**Hand-over note: joint purchasing office of eleven city event departments**

The cities' licensed display crews want a four-rotor aircraft that carries certified firework effects over water and closed squares. They buy by open tender, about 100 aircraft a year.

**Effects**
- Twelve positions, 750 g in all.
- Eight point up and outward, four to each side, at 25° or more above level. Their casings grip a smooth 32 mm bore, 200 mm deep.
- Four hang below. Their casings are 14 to 17.5 mm across and up to 95 mm long.
- The tender names a sealed, certified 12-channel effects module, 44 × 30 × 12 mm, with two M3 holes 34 mm apart.

**Flight**
- Twelve minutes of hover with everything aboard, at 440 W.
- The cities own four-cell packs: 15.2 V, 7,000 mAh, 47 × 33 mm, 140 to 144 mm long depending on supplier, with XT60 leads.
- Their permit caps take-off mass at 3.5 kg.

**Ground and storage**
- It is stored ready to fly, propellers on, in van bays 750 mm wide, 700 mm deep and 360 mm high.
- It must survive a loaded landing at 1 m/s. Standing, nothing but the feet may come within 20 mm of the ground.
- It works in light rain.

**Crew**
- Packs and effects are changed by hand, without tools.
- A motor is changed on site without soldering.
- A key makes motors and effects safe on the ground. Two independent radio links must each be able to stop the motors.
- The crew reads the aircraft's state from below, at night, by coloured light.

**Money**
The tender's ceiling suggests a works cost of €2,500 without the effects module, and no more than €5,000 of tooling in total. Processes and suppliers are open.

The designer's answer:

**What the twelve effects ask of the aircraft**

I set a budget of 2.12 kg for the empty aircraft. My estimate is about 2.4 kg, partly because affordable materials are heavier, so I size everything at 3.15 kg with 750 g aboard. That is 31 N to hold up.

The effects' recoil isn't in the brief, so the buyer has to give it before release. Three known load cases govern:
- Full thrust on one arm: 14.3 N.
- A full rack of about 0.5 kg at 3 g: 15 N.
- A foot in a loaded landing at 1 m/s: 125 N. Four feet then give 500 N, and 1.6 J needs 6.4 mm of spring travel (2 × 1.6 J / 500 N) in feet, legs and arms.

If one side has fired its four effects and the other has not, 250 g sits about 210 mm off centre. That is 0.5 N m, which the rotors correct with 0.7 N each. This spreads the 750 g evenly over twelve positions. If the racks carry it all, it is 375 g and 1.05 N each, and a full rack pulls 18 N at 3 g; the rack has to be checked for that.

**Fitting tubes between the blades**

One cluster on top would sit over the satellite antenna and raise the centre of mass. Two clusters, one to each side, pass between the front and rear propellers and balance each other.

The rotors stand 260 mm out on the diagonals, 368 mm apart along each side. With 254 mm propellers the gap is 114 mm. Two 34 mm tubes at 49 mm pitch take 83 mm of it, which leaves 15 mm at each side.

- An 11-inch propeller would leave 2.6 mm. Longer arms could restore the gap, but the aircraft would then be 672 mm deep in a 700 mm bay. It would still fit, with 14 mm at each end for loading it; I keep 39 mm.
- A 9-inch propeller has 19 % less disc area, so hovering needs about 11 % more power, near 490 W.

The tubes rise 31°. At 45° their rims would stand at 360 mm, the full height of the bay. At 31° they stand at 322 mm.

**Rotors on the cities' own packs**

Ideal hover power is 31^1.5 / √(2 × 1.225 × 0.203) = 245 W. I estimate 440 W at the pack, so twelve minutes take 88 of its 106 Wh.

Each rotor needs 0.12 N m at 7,000 rpm. A 900 rpm/V motor gives 0.0106 N m/A above 0.6 A, so that is 12 A against 14 A continuous. The peak of 0.22 N m takes 21.4 A of the 22 A allowed for a minute. Four times 14.3 N is 1.8 times the loaded weight.

The propeller sits directly on the bell, and the lower of two 684 bearings carries the thrust. A gearbox would add mass and wear for no gain at this speed.

**Arms, legs and a 125 N foot**

Arms and legs are 16 × 1 mm tubes of 6061-T6. Carbon would save about 67 g over the eight tubes, but the cost aim decides for aluminium, which is sawn, drilled in a jig and anodised.

A leg under each motor would stand wider, but it loads the arm's root with 125 N × 189 mm = 24 N m. I put the legs 154 mm out and lean them 22°, so the feet stand 212 mm out. The root then sees 17.6 N m, or 106 MPa in a section of 166 mm³, under half of the alloy's yield. The screw hole between the clamps sees half the moment; a threefold notch makes that about 160 MPa, still under yield.

Two clamps 16 mm apart hold each arm between the centre plates, and the outer one takes 1.25 kN. The clamps are therefore milled aluminium, and their M3 screws run from plate to plate. A short screw keeps the arm from turning or pulling out. It ends flush with the bore, because the motor leads run inside.

The leg is bonded inside and outside in its nylon junction, with a cross screw behind the bond. I estimate 16 N m there in a drifting landing, against 22 N m at a bond stress of 3 MPa.

**A frame that is also the heat sink**

Two 1.52 mm aluminium plates, 20 mm apart, close a printed nylon ring 154 mm across its flats. The speed controller presses through a gap pad on the lower plate, so its heat flows on into the arms, in the rotors' wash.

At the motor, the screws run through aluminium spacers that stand 0.3 mm proud of the nylon. They clamp only metal, and creep in the nylon cannot loosen them. A keyed three-pole plug lies open on each mount, so a motor comes off with four screws and no soldering.

**Changing packs and effects by hand**

The pack hangs under the frame and slides out to the rear. A strap would be simpler, but it would have to pass round the lamp and its cover. A sprung catch, part of the printed shell, holds the pack instead. The bay is 144.5 mm long, and a foam buffer takes up the shorter packs.

Each hanging casing is clamped by a thumb screw with a 16 mm knob. All four knobs face forward, so front and rear holders are two different pieces. The leads of the upward effects go to spring terminals on top of each rack, those of the hanging ones to sockets on the rails.

**Keeping heat and gas off the aircraft**

Each upward tube ends in a funnel that closes on an aluminium sheet with no hole behind it. From there a duct leads to the rack's rim: fore and aft from the upper tubes, downward from the lower ones. None points at the canopy or the harness, though thin leads pass close beside the upper rear ducts; the heat there is to be tested. Racks, covers, rails and holders are printed in a flame-retardant grade.

**Thirteen printed shapes and two sheet gauges**

At 100 a year, thirteen injection moulds would break the tooling limit many times over. Sintered PA12 needs none, and it allows the funnels, ducts and catch in single pieces. Its scatter asks for 0.3 mm of play at joints and larger holes where two prints meet.

Flat metal pieces are laser-cut from two gauges, 1.52 and 0.61 mm. Apart from drilling and bonding jigs, only the rubber foot and the belly cover get tools, and both are simple.

**Boards, leads and stopping**

The flight board floats on four gel dampers: √(4 × 500 / 0.016) / 2π = 56 Hz, under half the rotors' 117 Hz. The magnetometers sit under the top cap, away from the heavy leads, and the longest run of those is twisted.

The four drive signals are to pass a gate on the flight board. Either radio's termination command shuts it, and so does a stopped flight processor. One pole of the nose key holds the gate, and the other keeps the effects module safe.

**Order of assembly and service**

1. Junction, leg and mount are bonded to each arm in one jig, the foot is glued on, and the motor is plugged in and screwed on.
2. The battery shell, with lamp and belly cover, goes on the lower plate. Controller, power board and ring follow.
3. The arms go in and their leads are soldered. Then the upper plate closes the clamps.
4. Rails, flight board, radios, effects module and canopy follow, then racks and holders. Propellers and pack come last.

The canopy lifts straight up between the racks after eight screws, and its receiver is then unplugged.

**Check against the brief**

- **Twelve positions, casings:** met on paper. Bores are 32 mm by 231 mm, and 17.8 mm by 109 mm. On a 14 mm casing the thumb screw has 2.1 mm of travel left. A 17.5 mm casing has only 0.3 mm of play, so the printed bore is to be tested with it.
- **25° or more:** met, 31°.
- **Effects module:** met; it has its own two threads on the upper plate.
- **750 g, 12 minutes, 440 W:** not shown, as my estimate just equals the 440 W allowed. Hover power has to be measured at 3.15 kg; if it is higher, mass must come off.
- **Packs of 140 to 144 mm:** met on paper. The longest has 0.5 mm to spare and the shortest squeezes the buffer by only 0.5 mm, so both are to be tested in printed shells.
- **3.5 kg:** met by estimate, 3.15 kg; to be weighed.
- **Van bay:** met, at 673 × 622 × 322 mm in 750 × 700 × 360 mm.
- **20 mm above ground:** met, 25 mm under the holders.
- **Landing at 1 m/s:** the arm's root holds on paper at 125 N; the spring travel behind that figure, drift and the bonds are to be tested.
- **Light rain:** gasket, hoods and drains are there; to be tested.
- **Packs and effects by hand:** met for packs. The effects need no tool to clamp them, but threading their leads round the bends into ducts and rail grooves is to be tested. If fingers can't do it, both must be made wider.
- **Motor without soldering:** met.
- **Key and two links:** planned, but the gate's circuit isn't drawn yet; it must be, then tested with firmware.
- **Light from below:** coloured lamps behind an opal cover; to be tested at night.
- **Cost and tooling:** not costed. Aluminium tube, printed nylon and the shared sheet gauges serve them, but parts, assembly and both tools must be priced before release.

The weak spots are my own trades. The aircraft is about 0.3 kg over its budget, partly through aluminium. The blades pass the tubes at 15 mm, and the flexing of arms, blades and racks has still to be checked against that. Full thrust can draw up to 88 A through an inlet rated at 60 A continuous and 100 A peak, so it must stay brief. The flight board's firmware is therefore to cut the motors back to their continuous 14 A each, at most 56 A in all, before motors, inlet or plugs overheat; long climbs will be slower for it. I won't release the aircraft for flight until that firmware is in and a heating test has shown that it cuts back in time. A bent arm means a workshop repair, because its leads are soldered.

design.py (build123d, millimetres) builds the pieces and their assembly, and ends with product, the parts list, where each made piece names the folder of its shop programs. Its other words: bodies: what moves as one, the first standing still; joins: how the copies of a body hold; joints: a tree, each at 0 in the pose drawn; after: joints that move first; holds_by: the pair that keeps a setting, or hand, or load; stops: copies that meet at the end of a range; cables: drawn only; order: each copy with the way it comes from, and how far; show: about six seconds of the product at work; comes_out: pulls right out; limbs: a latch, tab or flap that bends as part of its piece; yearly: how many are made in a year; spec: the ratings, loads, sizes and flows of such a product; drives: what moves each axis; tools: tool points with their payload; balances: it walks, flies, swims or balances. Part 1 of 3:

FILE: design.py
"""Show quadcopter: four rotors, two racks of four tubes and two rails of two holders, all empty.

x runs through the right rack, y toward the nose, z up. The arms lie on the diagonals.
"""

from math import cos, radians, sin, tan

from build123d import *


# ---- Fastening
M3_CLEAR, M4_CLEAR = 3.4, 4.5
INSERT_LENGTH = {2.5: 4, 3: 5, 4: 6}  # heat-set inserts by thread; their holes are 1 larger
TAPPING_D, TAPPING_PILOT, TAPPING_CLEAR = 2.2, 1.7, 2.5
CLINCH_HOLE, CLINCH_H, STANDOFF_H = 4.2, 1.5, 6  # M3 clinch nuts and standoffs
STACK_PITCH, BOARD_T, BOARD_HOLE = 30.5, 1.6, 3.2  # the usual M3 board stack
BOSS_D, LEAD_IN, PLAY = 8, 0.4, 0.3

ARM_ANGLES = (45, -45, -135, 135)  # front right, rear right, rear left, front left
ARM_Z, ROTOR_R = 155, 260
TUBE_D, TUBE_WALL, SOCKET_D = 16, 1, 16.3
SPIGOT_D = TUBE_D - 2 * TUBE_WALL - PLAY  # legs and arm tips are bonded in a groove, between a socket and a spigot
ARM_START, ARM_END = 45, 225
ARM_SCREW_R, ARM_SCREW_HOLE = 60, 3.2  # a screw between its clamps keeps each arm from pulling out or rolling; its tip ends flush with the bore
LEG_R, LEG_LEAN, LEG_START, LEG_LENGTH = 154, 22, 13, 144
SLEEVE_D, SLEEVE_IN, SLEEVE_OUT = 21.2, 13, 22
LEG_ROOT_D, LEG_ROOT_L, LEG_SOCKET_D, LEG_SOCKET_END, LEG_RING_D, LEG_RING_T = 21, 20, 20, 32, 23, 2.5
LEG_SPIGOT_END, LEG_HOLLOW_START, LEG_HOLLOW_D = 37, 17, (6, 11)
LEG_SCREW_X, LEG_SCREW_Z, LEG_BOSS_D = 20.5, -20.5, 5.4  # a cross screw backs the leg's bond; it lies level, so that a driver passes under the arm
PINCH_X, PINCH_Z, PINCH_LUG_D, PINCH_HEAD, PINCH_TAIL = (-10.2, 19.2), -12.2, 5.4, 3.6, 6.2
SLIT, SLIT_L = 1.8, (5.2, 4.4)  # both slits end short of the leg's socket
LEG_PIN_X, LEG_PIN_D, LEG_PIN_L, LEG_PIN_HOLE = 7.5, 3, 8, 3.2  # a dowel inside the leg's socket clocks the bonded sleeve
LEG_PIN_Z = TUBE_WALL - TUBE_D / 2 - LEG_PIN_L  # it ends flush with the arm's bore
FOOT_D, FOOT_NECK_D, FOOT_NECK_H, FOOT_BORE, FOOT_HOLLOW_D = 24, 18.4, 14, 16.1, 12
FOOT_S = (ARM_Z - FOOT_D / 2) / cos(radians(LEG_LEAN))  # from the arm's axis to the ball's centre
FOOT_FLOOR = FOOT_S - LEG_START - LEG_LENGTH

# ---- Motor mount, about the rotor's axis with x outward
MOUNT_D, MOUNT_T, MOUNT_NECK_W = 38, 5, 24
COLLAR_X0, COLLAR_X1, COLLAR_W, COLLAR_H = -46, -32, 25, 20
CROSS_X, CROSS_Z, CROSS_HOLE, CROSS_SEAT, WASHER_D, WASHER_T = -40.5, 5, 2.7, 9, 6, 0.5
TIP_SPIGOT_L, TIP_SPIGOT_BORE, GUARD_D = 12, 11.3, 4.7  # a sleeve across the spigot keeps the leads off the collar's screw
TONGUE_W, TONGUE_END, TONGUE_X, TONGUE_Y = 23, -31.5, -28, 8.3  # two screws close the two decks into one frame
TONGUE_HOLES = [(TONGUE_X, -TONGUE_Y), (TONGUE_X, TONGUE_Y)]
MOUNT_VENT, DRAIN_D = 4.5, 2
SPACER_D, SPACER_H, SPACER_BORE, SPACER_CHAMFER = 6, 5, 3.2, 0.3
FLANGE_D, FLANGE_T = 9, 1  # the motor's spacers are bonded in and run right through the mount; their sunk flanges lift it
MOTOR_RELIEF = 0.3  # the nylon stays this far under the motor, so that its screws clamp only metal
MOTOR_PLUG_W, MOTOR_PLUG_T, MOTOR_PLUG_PITCH, MOTOR_SOCKET_L, MOTOR_PLUG_L, MOTOR_PLUG_NOSE = 11.6, 5.3, 3.5, 8, 5, 5  # MR30 pair
MOTOR_PLUG_X, MOTOR_PLUG_Z, MOTOR_PLUG_RISE = -26, 5.6, 12  # where its halves meet, in an open trough on the mount's neck
MOTOR_PATTERN = (16, 19)  # four M3, the usual base of this motor size
MOTOR_HOLES = [(r / 2 * cos(radians(a)), r / 2 * sin(radians(a))) for r, a in zip(2 * MOTOR_PATTERN, (45, 135, 225, 315))]

# ---- Motor and propeller
MOTOR_D, MOTOR_H, MOTOR_BASE_H, BELL_GAP, BELL_TOP_T = 32, 29, 5, 0.5, 4.5
STATOR_D, STATOR_Z, STATOR_H, STATOR_BORE, TEETH, POLES = 26.6, 8, 13, 12, 12, 14
SHAFT_D, BEARING_D, BEARING_W, BEARING_Z = 4, 9, 4, (1.5, 18)  # two 684 bearings
CLIP_GROOVE, CLIP_D, CLIP_T = 3.2, 7, 0.6  # DIN 6799
HUB_D, HUB_H, HUB_SCREWS = 17, 6, 12  # two M3 at 12 mm, the usual direct propeller seat
BLADE = [(7, 8, 12, 3.6), (16, 13, 24, 2.8), (28, 21, 28, 2.4), (45, 27, 22, 2.1), (70, 26, 14.5, 1.7),
         (95, 21, 11, 1.3), (115, 14, 9, 1), (127, 5, 8, 0.8)]  # radius, chord, angle, thickness
BLADE_ANGLE = 45
PROP_CAP_D, PROP_CAP_T, PROP_CAP_CHAMFER, PROP_SPIGOT_D, PROP_SPIGOT_H = 20, 2, 0.8, 3.9, 1.5

# ---- Centre frame
FRAME_R, FRAME_CORNER, FRAME_H, RING_WALL, PLATE_T = 77, 6, 20, 1.8, 1.52
FRAME_Z0, FRAME_Z1 = ARM_Z - FRAME_H / 2, ARM_Z + FRAME_H / 2
UNDER_Z, DECK_Z = FRAME_Z0 - PLATE_T, FRAME_Z1 + PLATE_T
ARM_BOSS_W, ARM_BOSS_R = 26, 85
CLAMP_R, CLAMP_W, CLAMP_T, CLAMP_H, CLAMP_HOLE_Y = (52, 68), 30, 6, 9.6, 11.5
CRADLE_WALL, CLAMP_RELIEF = 1.2, 0.3  # slots in the ring hold the clamp halves; it is lower there, so that the screws squeeze the arm
LUG_Y, LUG_W, LUG_R, LUG_SCREW_R, LUG_H = 24, 7.5, 84.5, 80.8, 5.5
LUG_CLEAR = 3.1  # ISO 273 coarse for M2.5, since canopy and ring are both printed
SMALL_GROMMET, LARGE_GROMMET, GROMMET_LIP = (4.6, 7, 9.5), (8.4, 11, 14), 1.2  # bore, groove, flange
SEAL_D, SEAL_L, SEAL_FLANGE, PHASE_D, PHASE_R = 15.3, 5, 15.8, 1.8, 4  # a three-hole seal, squeezed by 9 %, shuts each arm's inner end
HARNESS_D, HARNESS_Y, ENTRY_W, ENTRY_L, HOOD_WALL = 3, -25, 6, 5, 1.5  # each rack's harness lies in an open notch of the canopy's rim
SERVICE_X, SERVICE_Z, SERVICE_BODY, SERVICE_SCREWS, SERVICE_PAD = 15, 159.5, (11, 6, 9), 18, 4  # a capped USB-C socket in the ring's front wall
STAY_Y = -12  # a through screw ties each carrier's rear rib to the plates

# ---- Canopy and cap
GASKET_T, GASKET_SQUEEZED, RIM_W, RIM_H = 2, 1.35, 4, 2  # closed-cell foam against rain; the lugs stop on the ring
RIM_Z = DECK_Z + GASKET_SQUEEZED
CANOPY = [(RIM_Z + RIM_H, 76.5, 0), (173.5, 68, -4.5), (178, 60.5, -9), (185, 54, -14), (193, 48, -18.5),
          (199, 43.5, -21), (203, 38, -24), (205, 32.5, -27)]  # height, half across the flats, centre
CANOPY_CORNER, CANOPY_WALL, ROOF_T = 8, (1, 1.4), 2  # the wall downward and inward
CAP_Z, CAP_Y = CANOPY[-1][0], CANOPY[-1][2]
CAP_D, CAP_H, CAP_WALL, CAP_EDGE, CAP_SCREW_R, NUB_D, NUB_H = 62, 22, 1.5, 2.5, 26.3, 6, 8
RECEIVER_SIZE, RECEIVER_LIFT, GROUND_D, THIN_T = 37, 3, 56, 0.61

# ---- Battery shell, belly and power inlet
SHELL_Z, SHELL_NOSE, SHELL_CORNER, SHELL_WALL = 104, 96, 7, 1.6
SHELL_TOP, SHELL_BOTTOM = (68, -75), (65, -73.5)  # width, tail
BATTERY_W, BATTERY_L, BATTERY_H, BATTERY_Y, BATTERY_Z, FLOOR_T = 47, 142, 33, -63, 108.5, 2
BATTERY_FRONT, BAY_W, BAY_SPARE = BATTERY_Y + BATTERY_L, BATTERY_W + 2, 2.5  # the bay takes packs of 140 to 144 mm, up to 48.5 wide
BUFFER_W, BUFFER_H, BUFFER_T, BUFFER_SQUEEZED, BUFFER_X, BUFFER_Z = 16, 10, 10, 7.5, 12, 134  # foam presses the pack onto its catch with about 10 N
BUFFER_Y = BATTERY_FRONT + BUFFER_SQUEEZED
SHELL_RIBS, GUIDE_Z, GUIDE_H, GUIDE_T, CURB_H = (-18, 22), 116, 18, 1, 2  # an unbroken guide runs along each side of the pack
CATCH_ROOT, CATCH_H, CATCH_T, CATCH_BARB, CATCH_RAMP, CATCH_GAP = -20, 16, 3, 4.4, 30, 1  # the right guide ends in a sprung catch
TAB_END, TAB_T, TAB_WINDOW_Y, CATCH_SWING = -87, 2.4, -63, 6  # its tab stands 12 past the mouth's cheek; a thumb bends it aside by this angle with 6 N
CATCH_Z = GUIDE_Z + GUIDE_H / 2
FINGER_X, FINGER_Z, FINGER_D = -10, 125.5, 22  # a finger through the nose pushes the pack out until it can be gripped
KEY_X, KEY_Z, KEY_D, KEY_SCREWS, KEY_PAD = 16, 121, 10, 17, 3
PAD_W, PAD_L, PAD_T = 8, 20, 3  # squeezed by a third, it steadies the pack with about 14 N
BELLY_H, BELLY_T, BELLY_EDGE, BELLY_DRAFT = 9.8, 1.25, 6, 4
BELLY_RIM = SHELL_Z - PLAY
BELLY_Z = BELLY_RIM - BELLY_H
DIMPLE_D, DIMPLE_H = (9.6, 7), 1.8  # the belly's screws lie sunk
BELLY_SEAT = BELLY_Z + DIMPLE_H
LAMP_W, LAMP_L, LAMP_Y, LAMP_Z = 40, 90, 11, 102
SENSOR_X, SENSOR_Y = -20, -17
SENSOR_LEAD, SENSOR_HOLE = (SENSOR_X, SENSOR_Y + 8), 6.5  # the sensor covers the hole, which passes its JST SH plug, 5.7 across the corners
INLET_W, INLET_H, INLET_T, INLET_SCREW_X, INLET_SEAT = 35, 14.5, 5, 12.5, 3  # XT60E-M panel plug
XT60_W, XT60_H, XT60_NOSE, XT60_PITCH, XT60_PIN, INLET_DEPTH, CUP_L = 15.6, 8.2, (13.6, 6.6, 7), 7.2, 3.5, 8, 4  # XT60
PACK_PLUG_L, PACK_LEAD_Z = 12, 136  # the pack's own leads and plug
AERIAL_Y = (-61, 84)  # 2.4 GHz and 868 MHz, at the two ends of the belly
BELLY_DRAINS = [(0, -54), (0, 76)]

# ---- Racks; in a rack's frame x runs fore and aft, y up its face and z along the tubes
RACK_X, RACK_Z, RACK_RISE = 120, 171, 31
RACK_W, RACK_H, RACK_T, RACK_FLOOR = 94, 90, 7, 4
RIB_W, RIB_Y0, RIB_DEPTH, RIB_T = 88, -41, 12, 2.5
SHELF_W, SHELF_Y0, SHELF_Y1, SHELF_DEPTH = 88, 29, 34, 24  # shelf and block stay outside the canopy, which lifts off between them
RACK_SCREW_Y, RACK_SEAT, RACK_SPIGOT_D = 10, 3, 7
WEB_X = 19  # the ribs of rack and cover stand over the carrier's webs
COVER_T, COVER_WALL, COVER_TAPER, COVER_Y1 = 10, 1.3, 5, SHELF_Y0 - 0.3
COVER_BACK = RIB_DEPTH + THIN_T + COVER_T
COVER_SCREW_X, COVER_SEAT = 30, 3  # cover and shield stay on the rack when it comes off
WHITE_D, WHITE_WALL, WHITE_L, WHITE_PITCH = 34, 1, 230, (49, 41)
WHITE_FOOT, WHITE_FOOT_H, WHITE_BLEND, WHITE_SINK, WHITE_LIP = 37, 3, 14, 1.5, 0.8
WHITE_SCREWS, WHITE_PILOT = 29.6, 2.3
LEAD_HOLE, LEAD_WAY, DUCT_H, DUCT_WALL = 5, 7, 4.5, 1.5  # each tube's funnel ends on the unbroken heat shield; a duct leads along it to the rack's rim
TIE_HOLE, TIE_AT = 2, (44, -33)
BLOCK_W, BLOCK_H, BLOCK_T, BLOCK_Z, BLOCK_EAR_X, EAR_T = 72, 8.5, 15, -15, 39.5, 2
CARRIER_W, CARRIER_FACE, CARRIER_BASE_T, CARRIER_SCREWS = 40, 16, 4, (24, 10)

# ---- Drop rails and their holders
RAIL_X, RAIL_Y, RAIL_W, RAIL_L, RAIL_H, RAIL_SCREW_Y = 66, 13, 38, 86, 11.5, 9
TEE_W, TEE_T, TEE_TOP = 33, 3, 6.1  # a holder slides in on the lips with play at head and tab; its lock screw then draws it up to the slot's roof
RED_D, RED_WALL, RED_L, RED_PITCH, RED_HEAD, RED_NECK, RED_FLARE = 20, 1.1, 112, 54, 28, 5.5, 15
RAIL_BOSS, RAIL_BOSS_Y = 4.5, 36
RAIL_SOCKET, RAIL_SOCKET_AT = (6, 8, 8), (15, 38)
GROOVE_H, RAIL_POCKET = 2.4, 2.5  # a holder's lead slides in with it, in a groove that is open at the rail's end
LOCK_X, LOCK_Y, LOCK_W, LOCK_T = 11.5, 19.5, 8, 3  # a screw from below holds each holder by its tab
THUMB_Z, THUMB_BOSS, THUMB_L, THUMB_HEAD = -19, 15, 12, (16, 5)  # a thumb screw clamps a casing of 14 to 17.5 mm; all four knobs face forward
RED_BORE = RED_D - 2 * RED_WALL
THUMB_TRAVEL = RED_BORE / 2 + THUMB_L - THUMB_BOSS

# ---- Boards and modules
STACK_Z = UNDER_Z + STANDOFF_H
ESC_SIZE, POWER_W, POWER_L, POWER_Y = 42, 42, 40, 54
SINK_W, SINK_L, GAP_PAD_T, GAP_PAD_SQUEEZED = 36, 24, 1, 0.8  # the speed controller's heat goes down into the lower plate and the arms
FLIGHT_SIZE, DAMPER_D, DAMPER_H, DAMPER_THREAD = 54, 7, 8, 4.2
FLIGHT_Z = DECK_Z + DAMPER_H
PORT_OFFSET, LAMP_PORT_Y = 5.5, 0  # two plugs on three edges of the flight board, one on each side of the lamp
FLIGHT_PORTS = {"receiver": (5.5, -23), "module": (-5.5, -23), "key": (23, -15), "service": (23, 15.5)}  # plugged from above
POWER_PORTS = {"flight": (17.5, 0), "lamp": (-17.5, -4.5), "module": (-17.5, 4.5)}
MODULE_W, MODULE_L, MODULE_H, MODULE_Y, MODULE_SCREW_X = 44, 30, 12, -47, 17
RADIO_W, RADIO_L, RADIO_H, RADIO_X, RADIO_Y, RADIO_SCREW_Y = 16, 30, 5, 13, 43, 11.5


# ---------------------------------------------------------------- patterns and places

def corners(dx, dy, x=0, y=0):
    return [(x + i * dx / 2, y + j * dy / 2) for j in (-1, 1) for i in (-1, 1)]


def turned(r, t, angle):
    """The point r out along an arm at that angle, and t to its left."""
    c, s = cos(radians(angle)), sin(radians(angle))
    return (r * c - t * s, r * s + t * c)


def aimed(point, way):
    """A place whose z axis points that way: a screw's head, an insert's mouth."""
    return Plane(origin=point, z_dir=way).location


def upright(points, z):
    return [Pos(x, y, z) for x, y in points]


def hanging(points, z):
    return [Pos(x, y, z) * Rot(180, 0, 0) for x, y in points]


STACK_HOLES = corners(STACK_PITCH, STACK_PITCH)
POWER_HOLES = corners(STACK_PITCH, STACK_PITCH, y=POWER_Y)
RECEIVER_HOLES = corners(STACK_PITCH, STACK_PITCH, y=CAP_Y)
CLAMP_HOLES = [turned(r, t, a) for a in ARM_ANGLES for r in CLAMP_R for t in (-CLAMP_HOLE_Y, CLAMP_HOLE_Y)]
ARM_HOLES = [turned(ARM_SCREW_R, 0, a) for a in ARM_ANGLES]
LUG_HOLES = [turned(LUG_SCREW_R, t, a) for a in ARM_ANGLES for t in (-LUG_Y, LUG_Y)]
RAIL_HOLES = [(s * RAIL_X, RAIL_Y + t) for s in (1, -1) for t in (-RAIL_SCREW_Y, RAIL_SCREW_Y)]
STAY_HOLES = [(s * RAIL_X, STAY_Y) for s in (1, -1)]
SHELL_HOLES = corners(57, 120)
BELLY_HOLES = corners(43, 122, y=LAMP_Y)
LAMP_HOLES = corners(LAMP_W - 8, LAMP_L - 8, y=LAMP_Y)
CAP_HOLES = [(x, y + CAP_Y) for x, y in (turned(CAP_SCREW_R, 0, a) for a in (0, 90, 180, 270))]
MODULE_HOLES = [(s * MODULE_SCREW_X, MODULE_Y) for s in (-1, 1)]
RADIO_HOLES = corners(2 * RADIO_X, 2 * RADIO_SCREW_Y, y=RADIO_Y)
SUPPLY_X, SUPPLY_Y, BELLY_WAY_X, DECK_WAY_X, KEY_WAY = 5, 70.3, 27.5, 35, (27.5, 70)  # cable ways
SUPPLY_D = 3.5  # 4 mm2 thin-wall wire
LOWER_WAYS = [(-BELLY_WAY_X, 0), (BELLY_WAY_X, 0), KEY_WAY]
UPPER_WAYS = [(-DECK_WAY_X, 0), (DECK_WAY_X, 0)]
WHITE_PLACES = corners(*WHITE_PITCH)
WHITE_HOLES = [(x + s * WHITE_SCREWS / 2, y - s * WHITE_SCREWS / 2 * (1 if x * y > 0 else -1)) for x, y in WHITE_PLACES for s in (-1, 1)]
RACK_HOLES = [(0, -RACK_SCREW_Y), (0, RACK_SCREW_Y)]
COVER_HOLES = [(-COVER_SCREW_X, 0), (COVER_SCREW_X, 0)]
PHASE_HOLES = [turned(PHASE_R, 0, a) for a in (0, 120, 240)]
PINCH_HOLES = [aimed((x, -PINCH_HEAD, PINCH_Z), (0, -1, 0)) for x in PINCH_X]

SIDES = [Rot(0, 0, 0), Rot(0, 0, 180)]
TUBE_WAY = Vector(cos(radians(RACK_RISE)), 0, sin(radians(RACK_RISE)))
RACK_PLANE = Plane(origin=(RACK_X, 0, RACK_Z), x_dir=(0, 1, 0), z_dir=TUBE_WAY)
ENTRIES = [Plane(origin=(s * FRAME_R, HARNESS_Y, RIM_Z + ENTRY_W / 2), x_dir=(0, s, 0), z_dir=(s, 0, 0)).location for s in (1, -1)]
ARM_SEAL = Plane(origin=(ARM_START, 0, 0), x_dir=(0, 1, 0), z_dir=(-1, 0, 0)).location
LEG_AXIS = Rot(0, -LEG_LEAN, 0)  # z runs up the leg
LEG_PLACE = LEG_AXIS * Pos(0, 0, -LEG_START - LEG_LENGTH)
LEG_SCREW = aimed((LEG_SCREW_X, 0, LEG_SCREW_Z), (1, 0, 0))
COLLAR_SCREW = aimed((CROSS_X, -CROSS_SEAT, CROSS_Z), (0, -1, 0))
ARMS = [Rot(0, 0, a) * Pos(0, 0, ARM_Z) for a in ARM_ANGLES]
JUNCTIONS = [arm * Pos(LEG_R, 0, 0) for arm in ARMS]
MOUNTS = [arm * Pos(ROTOR_R, 0, 0) for arm in ARMS]
MOTORS = [mount * Pos(0, 0, MOUNT_T) for mount in MOUNTS]
MOTOR_PLUG = Pos(MOTOR_PLUG_X, 0, MOTOR_PLUG_Z) * Rot(0, -MOTOR_PLUG_RISE, 0)
ROTORS = [motor * Rot(0, 0, BLADE_ANGLE - a) for motor, a in zip(MOTORS, ARM_ANGLES)]
RACKS = [side * RACK_PLANE.location for side in SIDES]
RAILS = [Pos(s * RAIL_X, RAIL_Y, UNDER_Z) * side for s, side in zip((1, -1), SIDES)]
CARRIER_HOLES = [side * aimed((FRAME_R, y, ARM_Z + z), (1, 0, 0)) for side in SIDES for y, z in corners(*CARRIER_SCREWS)]
HOLDERS = [side * Pos(0, -RED_PITCH / 2, -TEE_TOP) for side in SIDES]  # in a rail; a holder's y points to the rail's middle
LOCK = Pos(LOCK_X, LOCK_Y, TEE_TOP - RAIL_H) * Rot(180, 0, 0)
THUMBS = {s: aimed((0, s * THUMB_BOSS, THUMB_Z), (0, s, 0)) for s in (1, -1)}  # on a rear and on a front holder
RED_PLACES = sorted((rail * holder for rail in RAILS for holder in HOLDERS), key=lambda place: round(place.position.Y))  # the rear pair, then the front pair
THUMB_PLACES = [place * THUMBS[s] for place, s in zip(RED_PLACES, (1, 1, -1, -1))]
RAIL_SOCKETS = [(RAIL_SOCKET_AT[0], s * RAIL_SOCKET_AT[1]) for s in (-1, 1)]
INLET_Z = FRAME_Z1 - INLET_H / 2
INLET = Pos(0, -FRAME_R, INLET_Z) * Rot(90, 0, 0)
INLET_HOLES = [INLET * Pos(s * INLET_SCREW_X, 0, 0) for s in (-1, 1)]
KEY_PLACE = Plane(origin=(KEY_X, SHELL_NOSE + KEY_PAD, KEY_Z), x_dir=(1, 0, 0), z_dir=(0, 1, 0)).location
KEY_HOLES = [KEY_PLACE * Pos(s * KEY_SCREWS / 2, 0, 0) for s in (-1, 1)]
SERVICE = Plane(origin=(SERVICE_X, FRAME_R + SERVICE_PAD, SERVICE_Z), x_dir=(1, 0, 0), z_dir=(0, 1, 0)).location
SERVICE_HOLES = [SERVICE * Pos(s * SERVICE_SCREWS / 2, 0, 0) for s in (-1, 1)]
BLOCK_PLACE = Pos(0, SHELF_Y1, BLOCK_Z) * Rot(-90, 0, 0)
BLOCK_HOLES = [BLOCK_PLACE * Pos(s * BLOCK_EAR_X, 0, 0) for s in (-1, 1)]

UP = (Align.CENTER, Align.CENTER, Align.MIN)
DOWN = (Align.CENTER, Align.CENTER, Align.MAX)


# ---------------------------------------------------------------- shared outlines and features

def octagon(half, corner, y=0):
    with BuildSketch() as outline:
        with Locations((0, y)):
            RegularPolygon(half, 8, major_radius=False, rotation=22.5)
        fillet(outline.vertices(), corner)
    return outline.sketch


def shell_outline(width, tail, inset=0):
    with BuildSketch() as outline:
        with Locations((0, (SHELL_NOSE + tail) / 2)):
            RectangleRounded(width - 2 * inset, SHELL_NOSE - tail - 2 * inset, SHELL_CORNER - inset)
    return outline.sketch


def cover_outline(inset=0):
    with BuildSketch() as outline:
        with Locations((0, (RIB_Y0 + COVER_Y1) / 2)):
            RectangleRounded(RIB_W - 2 * inset, COVER_Y1 - RIB_Y0 - 2 * inset, 3)
    return outline.sketch


def duct_outlines(width):
    """From under each tube to the rack's rim: the upper two open fore and aft, the lower two downward, all away from canopy and harness."""
    with BuildSketch() as ducts:
        for x, y in WHITE_PLACES:
            length, angle = (RIB_W / 2 - abs(x), 0 if x > 0 else 180) if y > 0 else (y - RIB_Y0, -90)
            with Locations(Pos(x, y) * Rot(0, 0, angle)):
                Rectangle(length, width, align=(Align.MIN, Align.CENTER))
    return ducts.sketch


def plate_outline():
    """Both centre plates: the octagon, a tab over each arm boss, the screw holes that they share."""
    with BuildSketch() as outline:
        add(octagon(FRAME_R, FRAME_CORNER))
        with PolarLocations(FRAME_R, 4, start_angle=45):
            RectangleRounded(2 * (ARM_BOSS_R - FRAME_R), ARM_BOSS_W, 2)
        with Locations(*RAIL_HOLES):
            Circle(M3_CLEAR / 2, mode=Mode.SUBTRACT)
    return outline.sketch


def arm_cradle():
    """Two slots for the clamp halves; x runs out along the arm."""
    slot_w, slot_t = CLAMP_W + 2 * PLAY, CLAMP_T + 2 * PLAY
    start, end = CLAMP_R[0] - slot_t / 2 - CRADLE_WALL, FRAME_R - 1
    with BuildSketch() as cradle:
        with Locations(((start + end) / 2, 0)):
            Rectangle(end - start, slot_w + 2 * CRADLE_WALL)
            Rectangle(end - start, slot_w - 5, mode=Mode.SUBTRACT)
        with Locations((ARM_SCREW_R, 0)):
            Rectangle(CLAMP_R[1] - CLAMP_R[0], slot_w)
            Rectangle(CLAMP_R[1] - CLAMP_R[0] - slot_t - 2 * CRADLE_WALL, slot_w, mode=Mode.SUBTRACT)
        with Locations(*[(r, 0) for r in CLAMP_R]):
            Rectangle(slot_t, slot_w, mode=Mode.SUBTRACT)
    return cradle.sketch


def keyed_outline(width, height):
    """An XT60's section: two corners are cut off, so that it goes in one way only."""
    with BuildSketch() as outline:
        Rectangle(width, height)
        chamfer(outline.vertices().group_by(Axis.X)[0], height / 4)
    return outline.sketch


def bore(places, d, depth):
    """Holes into the piece in hand, down each place's z axis."""
    with Locations(*places):
        Cylinder(d / 2, depth, align=DOWN, mode=Mode.SUBTRACT)


def mouth(places, d):
    """The lead-in of a bore."""
    with Locations(*places):
        Cone(d / 2 - LEAD_IN, d / 2 + LEAD_IN, 2 * LEAD_IN, align=DOWN, mode=Mode.SUBTRACT)


def insert_holes(places, thread):
    bore(places, thread + 1, INSERT_LENGTH[thread] + 2)


# ---------------------------------------------------------------- arms and legs

def make_arm_tube():
    with BuildPart() as tube:
        with BuildSketch(Plane.YZ.offset(ARM_START)):
            Circle(TUBE_D / 2)
            Circle(TUBE_D / 2 - TUBE_WALL, mode=Mode.SUBTRACT)
        extrude(amount=ARM_END - ARM_START)
        bore([Pos(ARM_SCREW_R, 0, TUBE_D / 2)], ARM_SCREW_HOLE, TUBE_D / 2)
        bore(hanging([(LEG_R + LEG_PIN_X, 0)], -TUBE_D / 2), LEG_PIN_HOLE, TUBE_D / 2)
        bore([aimed((ROTOR_R + CROSS_X, TUBE_D / 2, CROSS_Z), (0, 1, 0))], CROSS_HOLE, TUBE_D)
    return tube.part


def make_leg_tube():
    with BuildPart() as tube:
        with BuildSketch():
            Circle(TUBE_D / 2)
            Circle(TUBE_D / 2 - TUBE_WALL, mode=Mode.SUBTRACT)
        extrude(amount=LEG_LENGTH)
        bore([LEG_PLACE.inverse() * LEG_SCREW], TAPPING_CLEAR, TUBE_D / 2)
    return tube.part


def make_leg_junction():
    leg_section, groove_w = Plane(LEG_AXIS * Plane.XZ.location), (SOCKET_D - SPIGOT_D) / 2
    leg_axis = Axis((0, 0, 0), leg_section.y_dir)
    with BuildPart() as junction:
        with BuildSketch(Plane.YZ.offset(-SLEEVE_IN)):
            Circle(SLEEVE_D / 2)
        extrude(amount=SLEEVE_IN + SLEEVE_OUT)
        with BuildSketch(Plane.XZ.offset(-PINCH_TAIL)):  # pinch lugs; webs from them brace the socket's root
            with Locations((sum(PINCH_X) / 2, PINCH_Z + 2)):
                RectangleRounded(PINCH_X[1] - PINCH_X[0] + PINCH_LUG_D, PINCH_LUG_D + 4, PINCH_LUG_D / 2)
        extrude(amount=PINCH_HEAD + PINCH_TAIL)
        with BuildSketch(Plane.XY.offset(1 - SOCKET_D / 2)):  # a round-ended slit lets each end close on the bond line
            for x, length in zip((-SLEEVE_IN, SLEEVE_OUT), SLIT_L):
                with Locations((x, 0)):
                    SlotOverall(2 * length, SLIT)
        extrude(amount=-8, mode=Mode.SUBTRACT)
        with BuildSketch(leg_section):  # socket, ring and spigot
            Polygon((0, 0), (0, -LEG_SPIGOT_END), (SPIGOT_D / 2 - LEAD_IN, -LEG_SPIGOT_END), (SPIGOT_D / 2, LEAD_IN - LEG_SPIGOT_END),
                    (SPIGOT_D / 2, -LEG_SOCKET_END), (LEG_RING_D / 2, -LEG_SOCKET_END), (LEG_RING_D / 2, LEG_RING_T - LEG_SOCKET_END),
                    (LEG_SOCKET_D / 2, LEG_RING_T - LEG_SOCKET_END), (LEG_ROOT_D / 2, -LEG_ROOT_L), (LEG_ROOT_D / 2, 0), align=None)
        revolve(axis=leg_axis)
        with BuildSketch(leg_section):  # the leg stops in the groove's round floor
            with Locations(((SOCKET_D + SPIGOT_D) / 4, -LEG_START - LEG_SOCKET_END / 2)):
                SlotOverall(LEG_SOCKET_END + 0.5, groove_w, rotation=90)
            Polygon((SOCKET_D / 2, LEAD_IN - LEG_SOCKET_END), (SOCKET_D / 2, -LEG_SOCKET_END), (SOCKET_D / 2 + LEAD_IN, -LEG_SOCKET_END), align=None)
        revolve(axis=leg_axis, mode=Mode.SUBTRACT)
        with Locations(LEG_AXIS * Pos(0, 0, -LEG_SPIGOT_END)):  # the spigot thins toward its tip
            Cone(LEG_HOLLOW_D[1] / 2, LEG_HOLLOW_D[0] / 2, LEG_SPIGOT_END - LEG_HOLLOW_START, align=UP, mode=Mode.SUBTRACT)
        with Locations(LEG_SCREW):  # the cross screw's seat, and its boss inside the spigot
            Cylinder(LEG_BOSS_D / 2, 2.2, align=DOWN)
        with Locations(LEG_SCREW * Pos(0, 0, -6.4)):
            Cylinder(LEG_BOSS_D / 2, 4, align=DOWN)
        ends = [aimed((-SLEEVE_IN, 0, 0), (-1, 0, 0)), aimed((SLEEVE_OUT, 0, 0), (1, 0, 0))]
        bore(ends[:1], SOCKET_D, SLEEVE_IN + SLEEVE_OUT)
        mouth(ends, SOCKET_D)
        bore([Pos(LEG_PIN_X, 0, 0)], LEG_PIN_HOLE, LEG_SPIGOT_END + 3)
        bore([LEG_SCREW], TAPPING_PILOT, 11)
        bore([LEG_SCREW], TAPPING_CLEAR, 4.2)
        bore(PINCH_HOLES, TAPPING_PILOT, PINCH_HEAD + PINCH_TAIL)
        bore(PINCH_HOLES, TAPPING_CLEAR, PINCH_HEAD)
    return junction.part


def make_foot():
    ball, waist = FOOT_D / 2, radians(25)
    with BuildPart() as foot:
        with BuildSketch(Plane.XZ):
            with BuildLine():
                shoulder = (ball * cos(waist), ball * sin(waist))
                ThreePointArc((0, -ball), (ball, 0), shoulder)
                TangentArc(shoulder, (FOOT_NECK_D / 2, FOOT_NECK_H), tangent=(-sin(waist), cos(waist)))
                Polyline((FOOT_NECK_D / 2, FOOT_NECK_H), (FOOT_BORE / 2 + LEAD_IN, FOOT_NECK_H),
                         (FOOT_BORE / 2, FOOT_NECK_H - LEAD_IN), (FOOT_BORE / 2, FOOT_FLOOR), (FOOT_HOLLOW_D / 2, FOOT_FLOOR))
                TangentArc((0, 5 - ball), (FOOT_HOLLOW_D / 2, FOOT_FLOOR), tangent=(1, 0))
                Line((0, 5 - ball), (0, -ball))
            make_face()
        revolve(axis=Axis.Z)
    return foot.part


def make_motor_mount():
    w, h, tube_end = COLLAR_W / 2, COLLAR_H / 2, ARM_END - ROTOR_R
    with BuildPart() as spigot:
        with BuildSketch(Plane.YZ.offset(tube_end)):
            Circle(SPIGOT_D / 2)
        extrude(amount=-TIP_SPIGOT_L)
        chamfer(spigot.faces().sort_by(Axis.X)[0].edges(), LEAD_IN)
        with BuildPart(mode=Mode.SUBTRACT):  # the leads' way, round the screw's sleeve
            with BuildSketch(Plane.YZ.offset(tube_end)):
                Circle(TIP_SPIGOT_BORE / 2)
                Rectangle(DRAIN_D + 1, TUBE_D / 2, align=(Align.CENTER, Align.MAX))  # the arm drains along this slot
            extrude(amount=-TIP_SPIGOT_L)
            with Locations((tube_end, 0, 0)):
                Box(tube_end - CROSS_X - GUARD_D / 2, TUBE_D, TUBE_D / 2, align=(Align.MAX, Align.CENTER, Align.MIN))
            with Locations(COLLAR_SCREW):
                Cylinder(GUARD_D / 2 - 0.05, 2 * CROSS_SEAT, align=DOWN, mode=Mode.SUBTRACT)
    with BuildPart() as mount:
        with BuildSketch():
            Circle(MOUNT_D / 2)
            Polygon((COLLAR_X1, -MOUNT_NECK_W / 2), (-5, 1 - MOUNT_D / 2), (-5, MOUNT_D / 2 - 1), (COLLAR_X1, MOUNT_NECK_W / 2), align=None)
        extrude(amount=MOUNT_T)
        with BuildSketch(Plane.YZ.offset(COLLAR_X0)) as collar:
            Polygon((-4, -h), (4, -h), (w, -3), (w, h - 2), (w - 3, h), (3 - w, h), (-w, h - 2), (-w, -3), align=None)
            fillet(collar.vertices(), 3)
        extrude(amount=COLLAR_X1 - COLLAR_X0)
        with Locations((COLLAR_X1 - 1, 0, 0)):  # seat of the lower plate's tongue
            Box(2 * (TONGUE_X - COLLAR_X1) + 0.5, TONGUE_W - 1, SPACER_H, align=(Align.MIN, Align.CENTER, Align.MAX))
        with BuildSketch(Plane.XZ.offset(TONGUE_Y), Plane.XZ.offset(-TONGUE_Y)):  # gussets under the neck
            Polygon((TONGUE_X, 0), (TONGUE_X, -4.5), (-12, 0), align=None)
        extrude(amount=2, both=True)
        tube_mouth = [aimed((COLLAR_X0, 0, 0), (-1, 0, 0))]
        bore(tube_mouth, SOCKET_D, tube_end - COLLAR_X0)
        mouth(tube_mouth, SOCKET_D)
        add(spigot.part)
        floor = [(MOTOR_PLUG * Pos(x, 0, -MOTOR_PLUG_T / 2)).position for x in (-MOTOR_SOCKET_L - 2, 12)]
        with BuildSketch(Plane.XZ):  # trough of the motor's plug
            Polygon(*[(p.X, p.Z) for p in floor], (floor[1].X, h), (tube_end, h), (tube_end, floor[0].Z + 1), align=None)
        extrude(amount=MOTOR_PLUG_W / 2 + PLAY, both=True, mode=Mode.SUBTRACT)
        bore(hanging([(tube_end + 0.5, 0)], -h), DRAIN_D, h / 2)
        bore(hanging(TONGUE_HOLES, -SPACER_H), TAPPING_PILOT, SPACER_H + MOUNT_T - 1)
        head = [aimed((CROSS_X, -w, CROSS_Z), (0, -1, 0))]
        bore(head, CROSS_HOLE, COLLAR_W)
        bore(head, WASHER_D + PLAY, w - CROSS_SEAT)
        with BuildSketch(Plane.XZ.offset(-w)):  # nut trap
            with Locations((CROSS_X, CROSS_Z)):
                RegularPolygon(2.65, 6, major_radius=False)
        extrude(amount=w - CROSS_SEAT, mode=Mode.SUBTRACT)
        bore([Pos(0, 0, MOUNT_T)], MOTOR_D + 2 * PLAY, MOTOR_RELIEF)
        bore(upright(MOTOR_HOLES, MOUNT_T), SPACER_D + PLAY, MOUNT_T)
        bore(hanging(MOTOR_HOLES, 0), FLANGE_D + 2 * PLAY, FLANGE_T)
        bore([Pos(0, 0, MOUNT_T)], MOUNT_VENT, MOUNT_T)
    return mount.part


def make_mount_plate():
    with BuildPart() as plate:
        with BuildSketch():
            with Locations(*MOTOR_HOLES):
                Circle(5)
            Circle(8)
            with Locations((8, 0)):
                RectangleRounded(18, 8, 2)
            with Locations((TONGUE_X, 0)):
                RectangleRounded(2 * (TONGUE_X - TONGUE_END), TONGUE_W, 2)
            Polygon((TONGUE_X, -TONGUE_W / 2), (-6, -9), (-6, 9), (TONGUE_X, TONGUE_W / 2), align=None)
            with Locations((-18, 0)):
                RectangleRounded(13, 10, 3, mode=Mode.SUBTRACT)
            with Locations(*MOTOR_HOLES):
                Circle(M3_CLEAR / 2, mode=Mode.SUBTRACT)
            with Locations(*TONGUE_HOLES):
                Circle(TAPPING_CLEAR / 2, mode=Mode.SUBTRACT)
            Circle(3, mode=Mode.SUBTRACT)
        extrude(amount=PLATE_T)
    return plate.part


def make_spacer():
    with BuildPart() as spacer:
        Cylinder(SPACER_D / 2, SPACER_H, align=UP)
        chamfer(spacer.edges().filter_by(GeomType.CIRCLE).sort_by(Axis.Z)[-1], SPACER_CHAMFER)
        bore([Pos(0, 0, SPACER_H)], SPACER_BORE, SPACER_H)
    return spacer.part


def make_motor_spacer():
    """The motor stands on z = 0."""
    with BuildPart() as spacer:
        Cylinder(SPACER_D / 2, MOUNT_T + SPACER_H, align=DOWN)
        chamfer(spacer.edges().filter_by(GeomType.CIRCLE).sort_by(Axis.Z)[-1], SPACER_CHAMFER)
        with Locations((0, 0, -MOUNT_T)):
            Cylinder(FLANGE_D / 2, FLANGE_T, align=UP)
        bore([Pos(0, 0, 0)], SPACER_BORE, MOUNT_T + SPACER_H)
    return spacer.part


def make_propeller_cap():
    with BuildPart() as cap:
        Cylinder(PROP_CAP_D / 2, PROP_CAP_T, align=UP)
        chamfer(cap.edges().filter_by(GeomType.CIRCLE).sort_by(Axis.Z)[-1], PROP_CAP_CHAMFER)
        Cylinder(PROP_SPIGOT_D / 2, PROP_SPIGOT_H, align=DOWN)  # centres it in the hub
        chamfer(cap.edges().filter_by(GeomType.CIRCLE).sort_by(Axis.Z)[0], LEAD_IN)
        bore(upright([(-HUB_SCREWS / 2, 0), (HUB_SCREWS / 2, 0)], PROP_CAP_T), BOARD_HOLE, PROP_CAP_T)
    return cap.part


# ---------------------------------------------------------------- centre frame

def make_root_clamp():
    with BuildPart() as clamp:
        with BuildSketch():
            Rectangle(CLAMP_W, CLAMP_H, align=(Align.CENTER, Align.MIN))
            with Locations((0, FRAME_H / 2)):
                Circle(TUBE_D / 2, mode=Mode.SUBTRACT)
        extrude(amount=CLAMP_T / 2, both=True)
        bore([aimed((s * CLAMP_HOLE_Y, CLAMP_H, 0), (0, 1, 0)) for s in (-1, 1)], M3_CLEAR, CLAMP_H)
    return clamp.part


def make_lower_plate():
    with BuildPart() as plate:
        with BuildSketch():
            add(plate_outline())
            with Locations(*CLAMP_HOLES, *STAY_HOLES, *STACK_HOLES, *POWER_HOLES):
                Circle(CLINCH_HOLE / 2, mode=Mode.SUBTRACT)
            with Locations(*SHELL_HOLES):
                Circle(M3_CLEAR / 2, mode=Mode.SUBTRACT)
            with Locations(*LOWER_WAYS):
                Circle(SMALL_GROMMET[1] / 2, mode=Mode.SUBTRACT)
            with Locations((0, -46)):  # windows
                RectangleRounded(36, 46, 6, mode=Mode.SUBTRACT)
            with Locations((0, POWER_Y - 8)):
                RectangleRounded(19, 38, 5, mode=Mode.SUBTRACT)
            with Locations((-48, 0), (48, 0)):  # vents, open only downward
                RectangleRounded(24, 44, 6, mode=Mode.SUBTRACT)
        extrude(amount=PLATE_T)
    return plate.part


def make_upper_plate():
    with BuildPart() as plate:
        with BuildSketch():
            add(plate_outline())
            with Locations(*CLAMP_HOLES, *STAY_HOLES):
                Circle(M3_CLEAR / 2, mode=Mode.SUBTRACT)
            with Locations(*SHELL_HOLES):  # the battery shell's screws come out through these
                Circle(3.5, mode=Mode.SUBTRACT)
            with Locations(*STACK_HOLES, *MODULE_HOLES, *RADIO_HOLES, *ARM_HOLES):
                Circle(CLINCH_HOLE / 2, mode=Mode.SUBTRACT)
            with Locations(*UPPER_WAYS):
                Circle(LARGE_GROMMET[1] / 2, mode=Mode.SUBTRACT)
            RectangleRounded(48, 19, 5, mode=Mode.SUBTRACT)  # windows
            with Locations((0, MODULE_Y + 3)):  # over the inlet's solder cups
                RectangleRounded(21, 50, 5, mode=Mode.SUBTRACT)
            with Locations((0, RADIO_Y)):
                RectangleRounded(13, 52, 5, mode=Mode.SUBTRACT)
            with Locations((-52, 0), (52, 0)):
                RectangleRounded(16, 44, 5, mode=Mode.SUBTRACT)
        extrude(amount=PLATE_T)
    return plate.part


def make_frame_ring():
    inner = FRAME_R - RING_WALL
    with BuildPart() as ring:
        with BuildSketch(Plane.XY.offset(FRAME_Z0)):
            add(octagon(FRAME_R, FRAME_CORNER))
            add(octagon(inner, FRAME_CORNER - RING_WALL), mode=Mode.SUBTRACT)
            with PolarLocations((inner + ARM_BOSS_R) / 2, 4, start_angle=45):
                RectangleRounded(ARM_BOSS_R - inner, ARM_BOSS_W, 1.5)
            with Locations(*RAIL_HOLES, *STAY_HOLES):  # posts of the through screws
                Circle(3.5)
            with Locations((-RAIL_X, RAIL_Y), (RAIL_X, RAIL_Y)):
                Rectangle(5, 2 * RAIL_SCREW_Y)
            with Locations(*corners(inner + 1 + RAIL_X, CARRIER_SCREWS[0])):  # ribs lead the carrier screws' pull to the posts
                Rectangle(inner + 1 - RAIL_X, 7.5)
            with PolarLocations(0, 4, start_angle=45):
                add(arm_cradle())
            with Locations((0, 4 - FRAME_R)):  # pad of the power inlet
                Rectangle(INLET_W - 2, 7)
        extrude(amount=FRAME_H)
        for angle in ARM_ANGLES:  # tapering bosses under the canopy's lugs
            for t in (-LUG_Y, LUG_Y):
                for z, out, wide in ((FRAME_Z1, LUG_R, LUG_W), (FRAME_Z1 - 7, LUG_R, LUG_W), (FRAME_Z0 + 1, FRAME_R - 0.3, 1)):
                    with BuildSketch(Rot(0, 0, angle) * Pos(inner + 1, t, z)):
                        Rectangle(out - inner - 1, wide, align=(Align.MIN, Align.CENTER))
                loft(ruled=True)
        with BuildSketch(SERVICE):  # pad of the service socket
            RectangleRounded(SERVICE_SCREWS + 7, 10, 2)
        extrude(amount=-SERVICE_PAD - 1)
        with Locations(SERVICE):
            Box(SERVICE_BODY[0] + 2 * PLAY, SERVICE_BODY[1] + 2 * PLAY, SERVICE_PAD + RING_WALL, align=DOWN, mode=Mode.SUBTRACT)
        bore(SERVICE_HOLES, TAPPING_PILOT, SERVICE_PAD + RING_WALL)
        arm_mouths = [arm * aimed((ARM_BOSS_R, 0, 0), (1, 0, 0)) for arm in ARMS]
        bore(arm_mouths, SOCKET_D, 12)
        bore([m * Pos(0, 0, -11) for m in arm_mouths], SOCKET_D + PLAY, ARM_BOSS_R - ARM_START - 11)
        mouth(arm_mouths, SOCKET_D)
        bore(upright(RAIL_HOLES + STAY_HOLES, FRAME_Z1), M3_CLEAR, FRAME_H)
        insert_holes(upright(LUG_HOLES, FRAME_Z1), 2.5)
        insert_holes(CARRIER_HOLES, 3)
        insert_holes(INLET_HOLES, 2.5)
        with Locations(INLET):
            Box(XT60_W + 2 * PLAY, XT60_H + 2 * PLAY, INLET_DEPTH + 1, align=DOWN, mode=Mode.SUBTRACT)
        with Locations(*[arm * Pos((ARM_START + ARM_BOSS_R) / 2, 0, FRAME_H / 2) for arm in ARMS]):
            Box(ARM_BOSS_R - ARM_START + 2, CLAMP_W + 8, CLAMP_RELIEF, align=DOWN, mode=Mode.SUBTRACT)
    return ring.part


def make_gasket():
    with BuildPart() as gasket:
        with BuildSketch():
            add(octagon(FRAME_R, FRAME_CORNER))
            add(octagon(FRAME_R - RIM_W, FRAME_CORNER), mode=Mode.SUBTRACT)
        extrude(amount=GASKET_T)
    return gasket.part

# ---------------------------------------------------------------- shells

def make_canopy():
    down, inward = CANOPY_WALL
    with BuildPart() as room:
        loft([Pos(0, 0, z - down) * octagon(half - inward, CANOPY_CORNER - inward, y) for z, half, y in CANOPY])
        split(bisect_by=Plane.XY.offset(CAP_Z - ROOF_T), keep=Keep.BOTTOM)
    with BuildPart() as canopy:
        loft([Pos(0, 0, z) * octagon(half, CANOPY_CORNER, y) for z, half, y in CANOPY])
        extrude(Pos(0, 0, RIM_Z) * octagon(FRAME_R, FRAME_CORNER), RIM_H)
        with Locations(*[entry * Pos(0, HOOD_WALL / 2, 0) for entry in ENTRIES]):  # hoods over the harnesses
            Box(ENTRY_W + 2 * HOOD_WALL, ENTRY_W + HOOD_WALL, 16, align=DOWN)
        for angle in ARM_ANGLES:  # lugs reach down past the plate to the ring
            side = Plane.XZ.rotated((0, 0, angle))
            with BuildSketch(side.offset(-LUG_Y), side.offset(LUG_Y)):
                top, edge = FRAME_Z1 + LUG_H, FRAME_R + 0.4
                Polygon((edge, FRAME_Z1), (LUG_R, FRAME_Z1), (LUG_R, top), (FRAME_R - 3, top), (FRAME_R - 3, RIM_Z + 0.4),
                        (edge, RIM_Z + 0.4), align=None)
            extrude(amount=LUG_W / 2, both=True)
        add(room.part, mode=Mode.SUBTRACT)
        extrude(Pos(0, 0, RIM_Z) * octagon(FRAME_R - RIM_W, FRAME_CORNER), RIM_H - 0.5, mode=Mode.SUBTRACT)
        with Locations(*upright(RECEIVER_HOLES, CAP_Z)):
            Cylinder(BOSS_D / 2, RECEIVER_LIFT, align=UP)
        with BuildSketch(Plane.XY.offset(CAP_Z)):  # four ribs centre the cap
            with Locations((0, CAP_Y)):
                with PolarLocations(CAP_D / 2 - CAP_WALL - 1.3, 4, start_angle=45):
                    Rectangle(1.6, 6)
                Circle(5.8)  # a dam keeps rain from the cable's hole
        extrude(amount=2)
        bore(upright(RECEIVER_HOLES, CAP_Z + RECEIVER_LIFT), 4, RECEIVER_LIFT + ROOF_T)
        bore(upright(CAP_HOLES, CAP_Z), TAPPING_CLEAR, ROOF_T)
        bore([Pos(0, CAP_Y, CAP_Z + 2)], 9, ROOF_T + 2)
        bore(upright(LUG_HOLES, FRAME_Z1 + LUG_H), LUG_CLEAR, LUG_H)
        with Locations(*ENTRIES):
            Box(ENTRY_W, ENTRY_W, 16, align=DOWN, mode=Mode.SUBTRACT)
    return canopy.part


def make_cap():
    with BuildPart() as cap:
        Cylinder(CAP_D / 2, CAP_H, align=UP)
        fillet(cap.edges().filter_by(GeomType.CIRCLE).sort_by(Axis.Z)[-1], CAP_EDGE)
        with Locations((0, 0, CAP_H)):
            Cone(CAP_D / 2 - 6, 14, 2, align=UP)
            Cylinder(NUB_D / 2, NUB_H, align=UP)
        fillet(cap.edges().filter_by(GeomType.CIRCLE).sort_by(Axis.Z)[-1], 1)
        Cylinder(CAP_D / 2 - CAP_WALL, CAP_H - CAP_WALL, align=UP, mode=Mode.SUBTRACT)
        with Locations((0, 0, CAP_H - CAP_WALL)):
            Cone(CAP_D / 2 - 6, 14, 2, align=UP, mode=Mode.SUBTRACT)
        screws = [(x, y - CAP_Y) for x, y in CAP_HOLES]
        with Locations(*screws):
            Cylinder(3.6, 7, align=UP)
        bore(hanging(screws, 0), TAPPING_PILOT, 7)
    return cap.part


def make_battery_shell():
    floor_z, height, side, stop = BATTERY_Z - FLOOR_T, UNDER_Z - BATTERY_Z, BAY_W / 2, BATTERY_FRONT + BAY_SPARE
    ramp_end = BATTERY_Y - 0.8 - CATCH_BARB / tan(radians(CATCH_RAMP))
    with BuildPart() as skin:
        loft([Pos(0, 0, SHELL_Z) * shell_outline(*SHELL_BOTTOM), Pos(0, 0, UNDER_Z) * shell_outline(*SHELL_TOP)])
    with BuildPart() as room:
        loft([Pos(0, 0, SHELL_Z) * shell_outline(*SHELL_BOTTOM, SHELL_WALL), Pos(0, 0, UNDER_Z) * shell_outline(*SHELL_TOP, SHELL_WALL)])
    with BuildPart() as catch_room:
        with Locations((side - 1, CATCH_ROOT, GUIDE_Z - CATCH_GAP)):
            Box(12, CATCH_ROOT - TAB_WINDOW_Y, GUIDE_H + 2 * CATCH_GAP, align=(Align.MIN, Align.MAX, Align.MIN))
        add(room.part, mode=Mode.INTERSECT)
        with Locations((side - 1, TAB_WINDOW_Y, CATCH_Z)):  # the tab's window in the cheek
            Box(12, TAB_WINDOW_Y - TAB_END, CATCH_H + 2 * CATCH_GAP, align=(Align.MIN, Align.MAX, Align.CENTER))
    with BuildPart() as shell:
        add(skin.part)
        add(room.part, mode=Mode.SUBTRACT)
        with Locations((0, 0, floor_z)):
            Box(80, 200, FLOOR_T, align=UP)
        with Locations((0, (FRAME_R - 1 + SHELL_NOSE) / 2, UNDER_Z)):  # roof of the nose
            Box(80, SHELL_NOSE - FRAME_R + 1, SHELL_WALL, align=DOWN)
        with BuildSketch(Plane.XY.offset(BATTERY_Z)):  # cheeks of the mouth, ribs and screw posts
            with Locations((0, SHELL_TOP[1] + 5)):
                Rectangle(80, 10)
            with Locations(*[(0, y) for y in (*SHELL_RIBS, SHELL_HOLES[0][1], SHELL_HOLES[-1][1])]):
                Rectangle(80, SHELL_WALL)
            with Locations(*SHELL_HOLES):
                Circle(BOSS_D / 2)
        extrude(amount=height)
        for z, high in ((GUIDE_Z, GUIDE_H), (BATTERY_Z, CURB_H)):  # guides, and curbs that keep rain off the lamp
            with Locations(*[(s * (side + GUIDE_T / 2), stop, z) for s in (-1, 1)]):
                Box(GUIDE_T, stop - SHELL_TOP[1] - 5, high, align=(Align.CENTER, Align.MAX, Align.MIN))
        with Locations((side, CATCH_ROOT, GUIDE_Z)):  # root of the catch
            Box(12, 5, GUIDE_H, align=Align.MIN)
        with Locations((0, stop + 1, BATTERY_Z)):  # the pack's end stops
            Box(80, 2, 5, align=UP)
        with Locations((FINGER_X, stop + 1, UNDER_Z)):
            Box(FINGER_D, 2, 6, align=DOWN)
        with BuildSketch(Plane.XY.offset(UNDER_Z)):  # the buffer's seat, with a rib to the nose
            with Locations((BUFFER_X, BUFFER_Y)):
                Rectangle(BUFFER_W + 2, SHELL_WALL, align=(Align.CENTER, Align.MIN))
                Rectangle(SHELL_WALL, SHELL_NOSE - BUFFER_Y, align=(Align.CENTER, Align.MIN))
        extrude(amount=BUFFER_Z - BUFFER_H / 2 - 1 - UNDER_Z)
        with Locations(*KEY_HOLES):
            Cylinder(2.8, 7, align=DOWN)
        add(skin.part, mode=Mode.INTERSECT)
        with BuildSketch(KEY_PLACE):  # this pad keeps the key switch clear of a long pack
            SlotCenterToCenter(KEY_SCREWS, 7)
            Circle(KEY_D / 2 + 2)
        extrude(amount=-KEY_PAD - 1)
        for inset, depth in ((1, 0), (1.7, 1.5)):  # a lip locates the belly cover
            with BuildSketch(Plane.XY.offset(floor_z)):
                add(shell_outline(*SHELL_BOTTOM, inset))
                add(shell_outline(*SHELL_BOTTOM, 2.6), mode=Mode.SUBTRACT)
            extrude(amount=SHELL_Z - depth - floor_z)
        with Locations(*upright(LAMP_HOLES, floor_z)):
            Cylinder(3, floor_z - LAMP_Z, align=DOWN)
        with Locations(*upright(BELLY_HOLES, floor_z)):
            Cylinder(BOSS_D / 2, floor_z - BELLY_SEAT - BELLY_T, align=DOWN)
        with BuildSketch(Plane.XZ.offset(-stop)):  # the bay
            with Locations((0, BATTERY_Z + height)):
                RectangleRounded(BAY_W, 2 * height, 2.5)
        extrude(amount=stop - SHELL_TOP[1] + 2, mode=Mode.SUBTRACT)
        with Locations((0, stop, UNDER_Z)):  # the nose's roof runs on under the plate's edge, so that no rain reaches the pack
            Box(BAY_W, stop - FRAME_R + 1, GUIDE_T, align=(Align.CENTER, Align.MAX, Align.MAX))
        with BuildSketch(Plane.XZ.offset(-SHELL_TOP[1] - 2.5)):  # lead-in of the mouth
            with Locations((0, BATTERY_Z + height)):
                RectangleRounded(BAY_W - 1, 2 * height - 1, 2)
        extrude(amount=3, taper=-35, mode=Mode.SUBTRACT)
        add(catch_room.part, mode=Mode.SUBTRACT)
        with BuildSketch(Plane.XY.offset(CATCH_Z)) as catch:  # the catch and its tab; the pack presses its ramp aside on the way in
            Polygon((side, CATCH_ROOT), (side, BATTERY_Y), (side - CATCH_BARB, BATTERY_Y), (side - CATCH_BARB, BATTERY_Y - 0.8),
                    (side, ramp_end), (side, TAB_END), (side + TAB_T, TAB_END), (side + TAB_T, BATTERY_Y), (side + CATCH_T, CATCH_ROOT - 2),
                    (side + CATCH_T + 1.5, CATCH_ROOT), align=None)
            fillet(catch.vertices().group_by(Axis.Y)[0], 0.8)
        extrude(amount=CATCH_H / 2, both=True)
        bore([aimed((FINGER_X, SHELL_NOSE, FINGER_Z), (0, 1, 0))], FINGER_D, 2 * SHELL_WALL)
        mouth([aimed((FINGER_X, SHELL_NOSE, FINGER_Z), (0, 1, 0))], FINGER_D)
        insert_holes(upright(SHELL_HOLES, UNDER_Z), 3)
        insert_holes(hanging(BELLY_HOLES, BELLY_SEAT + BELLY_T), 3)
        bore(hanging(LAMP_HOLES, LAMP_Z), TAPPING_PILOT, BATTERY_Z - LAMP_Z - 1)
        bore([KEY_PLACE], KEY_D + PLAY, KEY_PAD + 4)
        bore(KEY_HOLES, TAPPING_PILOT, 6)
        with BuildSketch(Plane.XY.offset(floor_z)):  # cable ways to the belly
            with Locations((-BELLY_WAY_X, -2), (BELLY_WAY_X, -2)):
                SlotOverall(16, 4, rotation=90)
            with Locations(*corners(2 * BELLY_WAY_X, 84, y=-2)):  # the lamp's heat rises past the battery here
                SlotOverall(22, 4, rotation=90)
            with Locations((0, SHELL_NOSE - 9)):  # drain of the nose
                Circle(DRAIN_D)
        extrude(amount=FLOOR_T, mode=Mode.SUBTRACT)
        with BuildSketch(Plane.XY.offset(floor_z)):  # pockets save weight and leave a closed roof over the lamp
            with Locations((0, LAMP_Y), (0, LAMP_Y - 58)):
                RectangleRounded(32, 36, 5)
            with Locations((0, LAMP_Y + 42)):
                RectangleRounded(22, 40, 5)
        extrude(amount=FLOOR_T / 2, mode=Mode.SUBTRACT)
    return shell.part


def belly_form(inset=0):
    """The belly cover's outside, or with an inset its inside."""
    with BuildPart() as form:
        extrude(Pos(0, 0, BELLY_RIM) * shell_outline(*SHELL_BOTTOM, inset), BELLY_H - inset, dir=(0, 0, -1), taper=BELLY_DRAFT)
        fillet(form.faces().sort_by(Axis.Z)[0].edges(), BELLY_EDGE - inset)
        with Locations(*upright(BELLY_HOLES, BELLY_Z + inset)):
            Cone(*[(d + inset) / 2 for d in DIMPLE_D], DIMPLE_H, align=UP, mode=Mode.SUBTRACT)
    return form.part


def make_belly_cover():
    outside, inside = belly_form(), belly_form(BELLY_T)
    with BuildPart() as cover:
        add(outside)
        add(inside, mode=Mode.SUBTRACT)
        bore(hanging(BELLY_HOLES, BELLY_SEAT), M3_CLEAR, BELLY_T + 1)
        bore(hanging([SENSOR_LEAD], BELLY_Z), SENSOR_HOLE, BELLY_T + 1)
        bore(hanging(BELLY_DRAINS, BELLY_Z), DRAIN_D, BELLY_T + 1)
    return cover.part


def make_battery_pad():
    with BuildPart() as pad:
        with BuildSketch():
            RectangleRounded(PAD_W, PAD_L, 3)
        extrude(amount=PAD_T)
    return pad.part


def make_battery_buffer():
    with BuildPart() as buffer:
        with BuildSketch():
            RectangleRounded(BUFFER_W, BUFFER_H, 2)
        extrude(amount=BUFFER_T)
    return buffer.part


def make_ground_plane():
    with BuildPart() as plane:
        with BuildSketch():
            Circle(GROUND_D / 2)
            with Locations(*STACK_HOLES):
                Circle(M3_CLEAR / 2, mode=Mode.SUBTRACT)
            Circle(2.5, mode=Mode.SUBTRACT)
            with PolarLocations(CAP_SCREW_R, 4):  # the cap's bosses pass here
                Circle(4.2, mode=Mode.SUBTRACT)
        extrude(amount=THIN_T)
    return plane.part
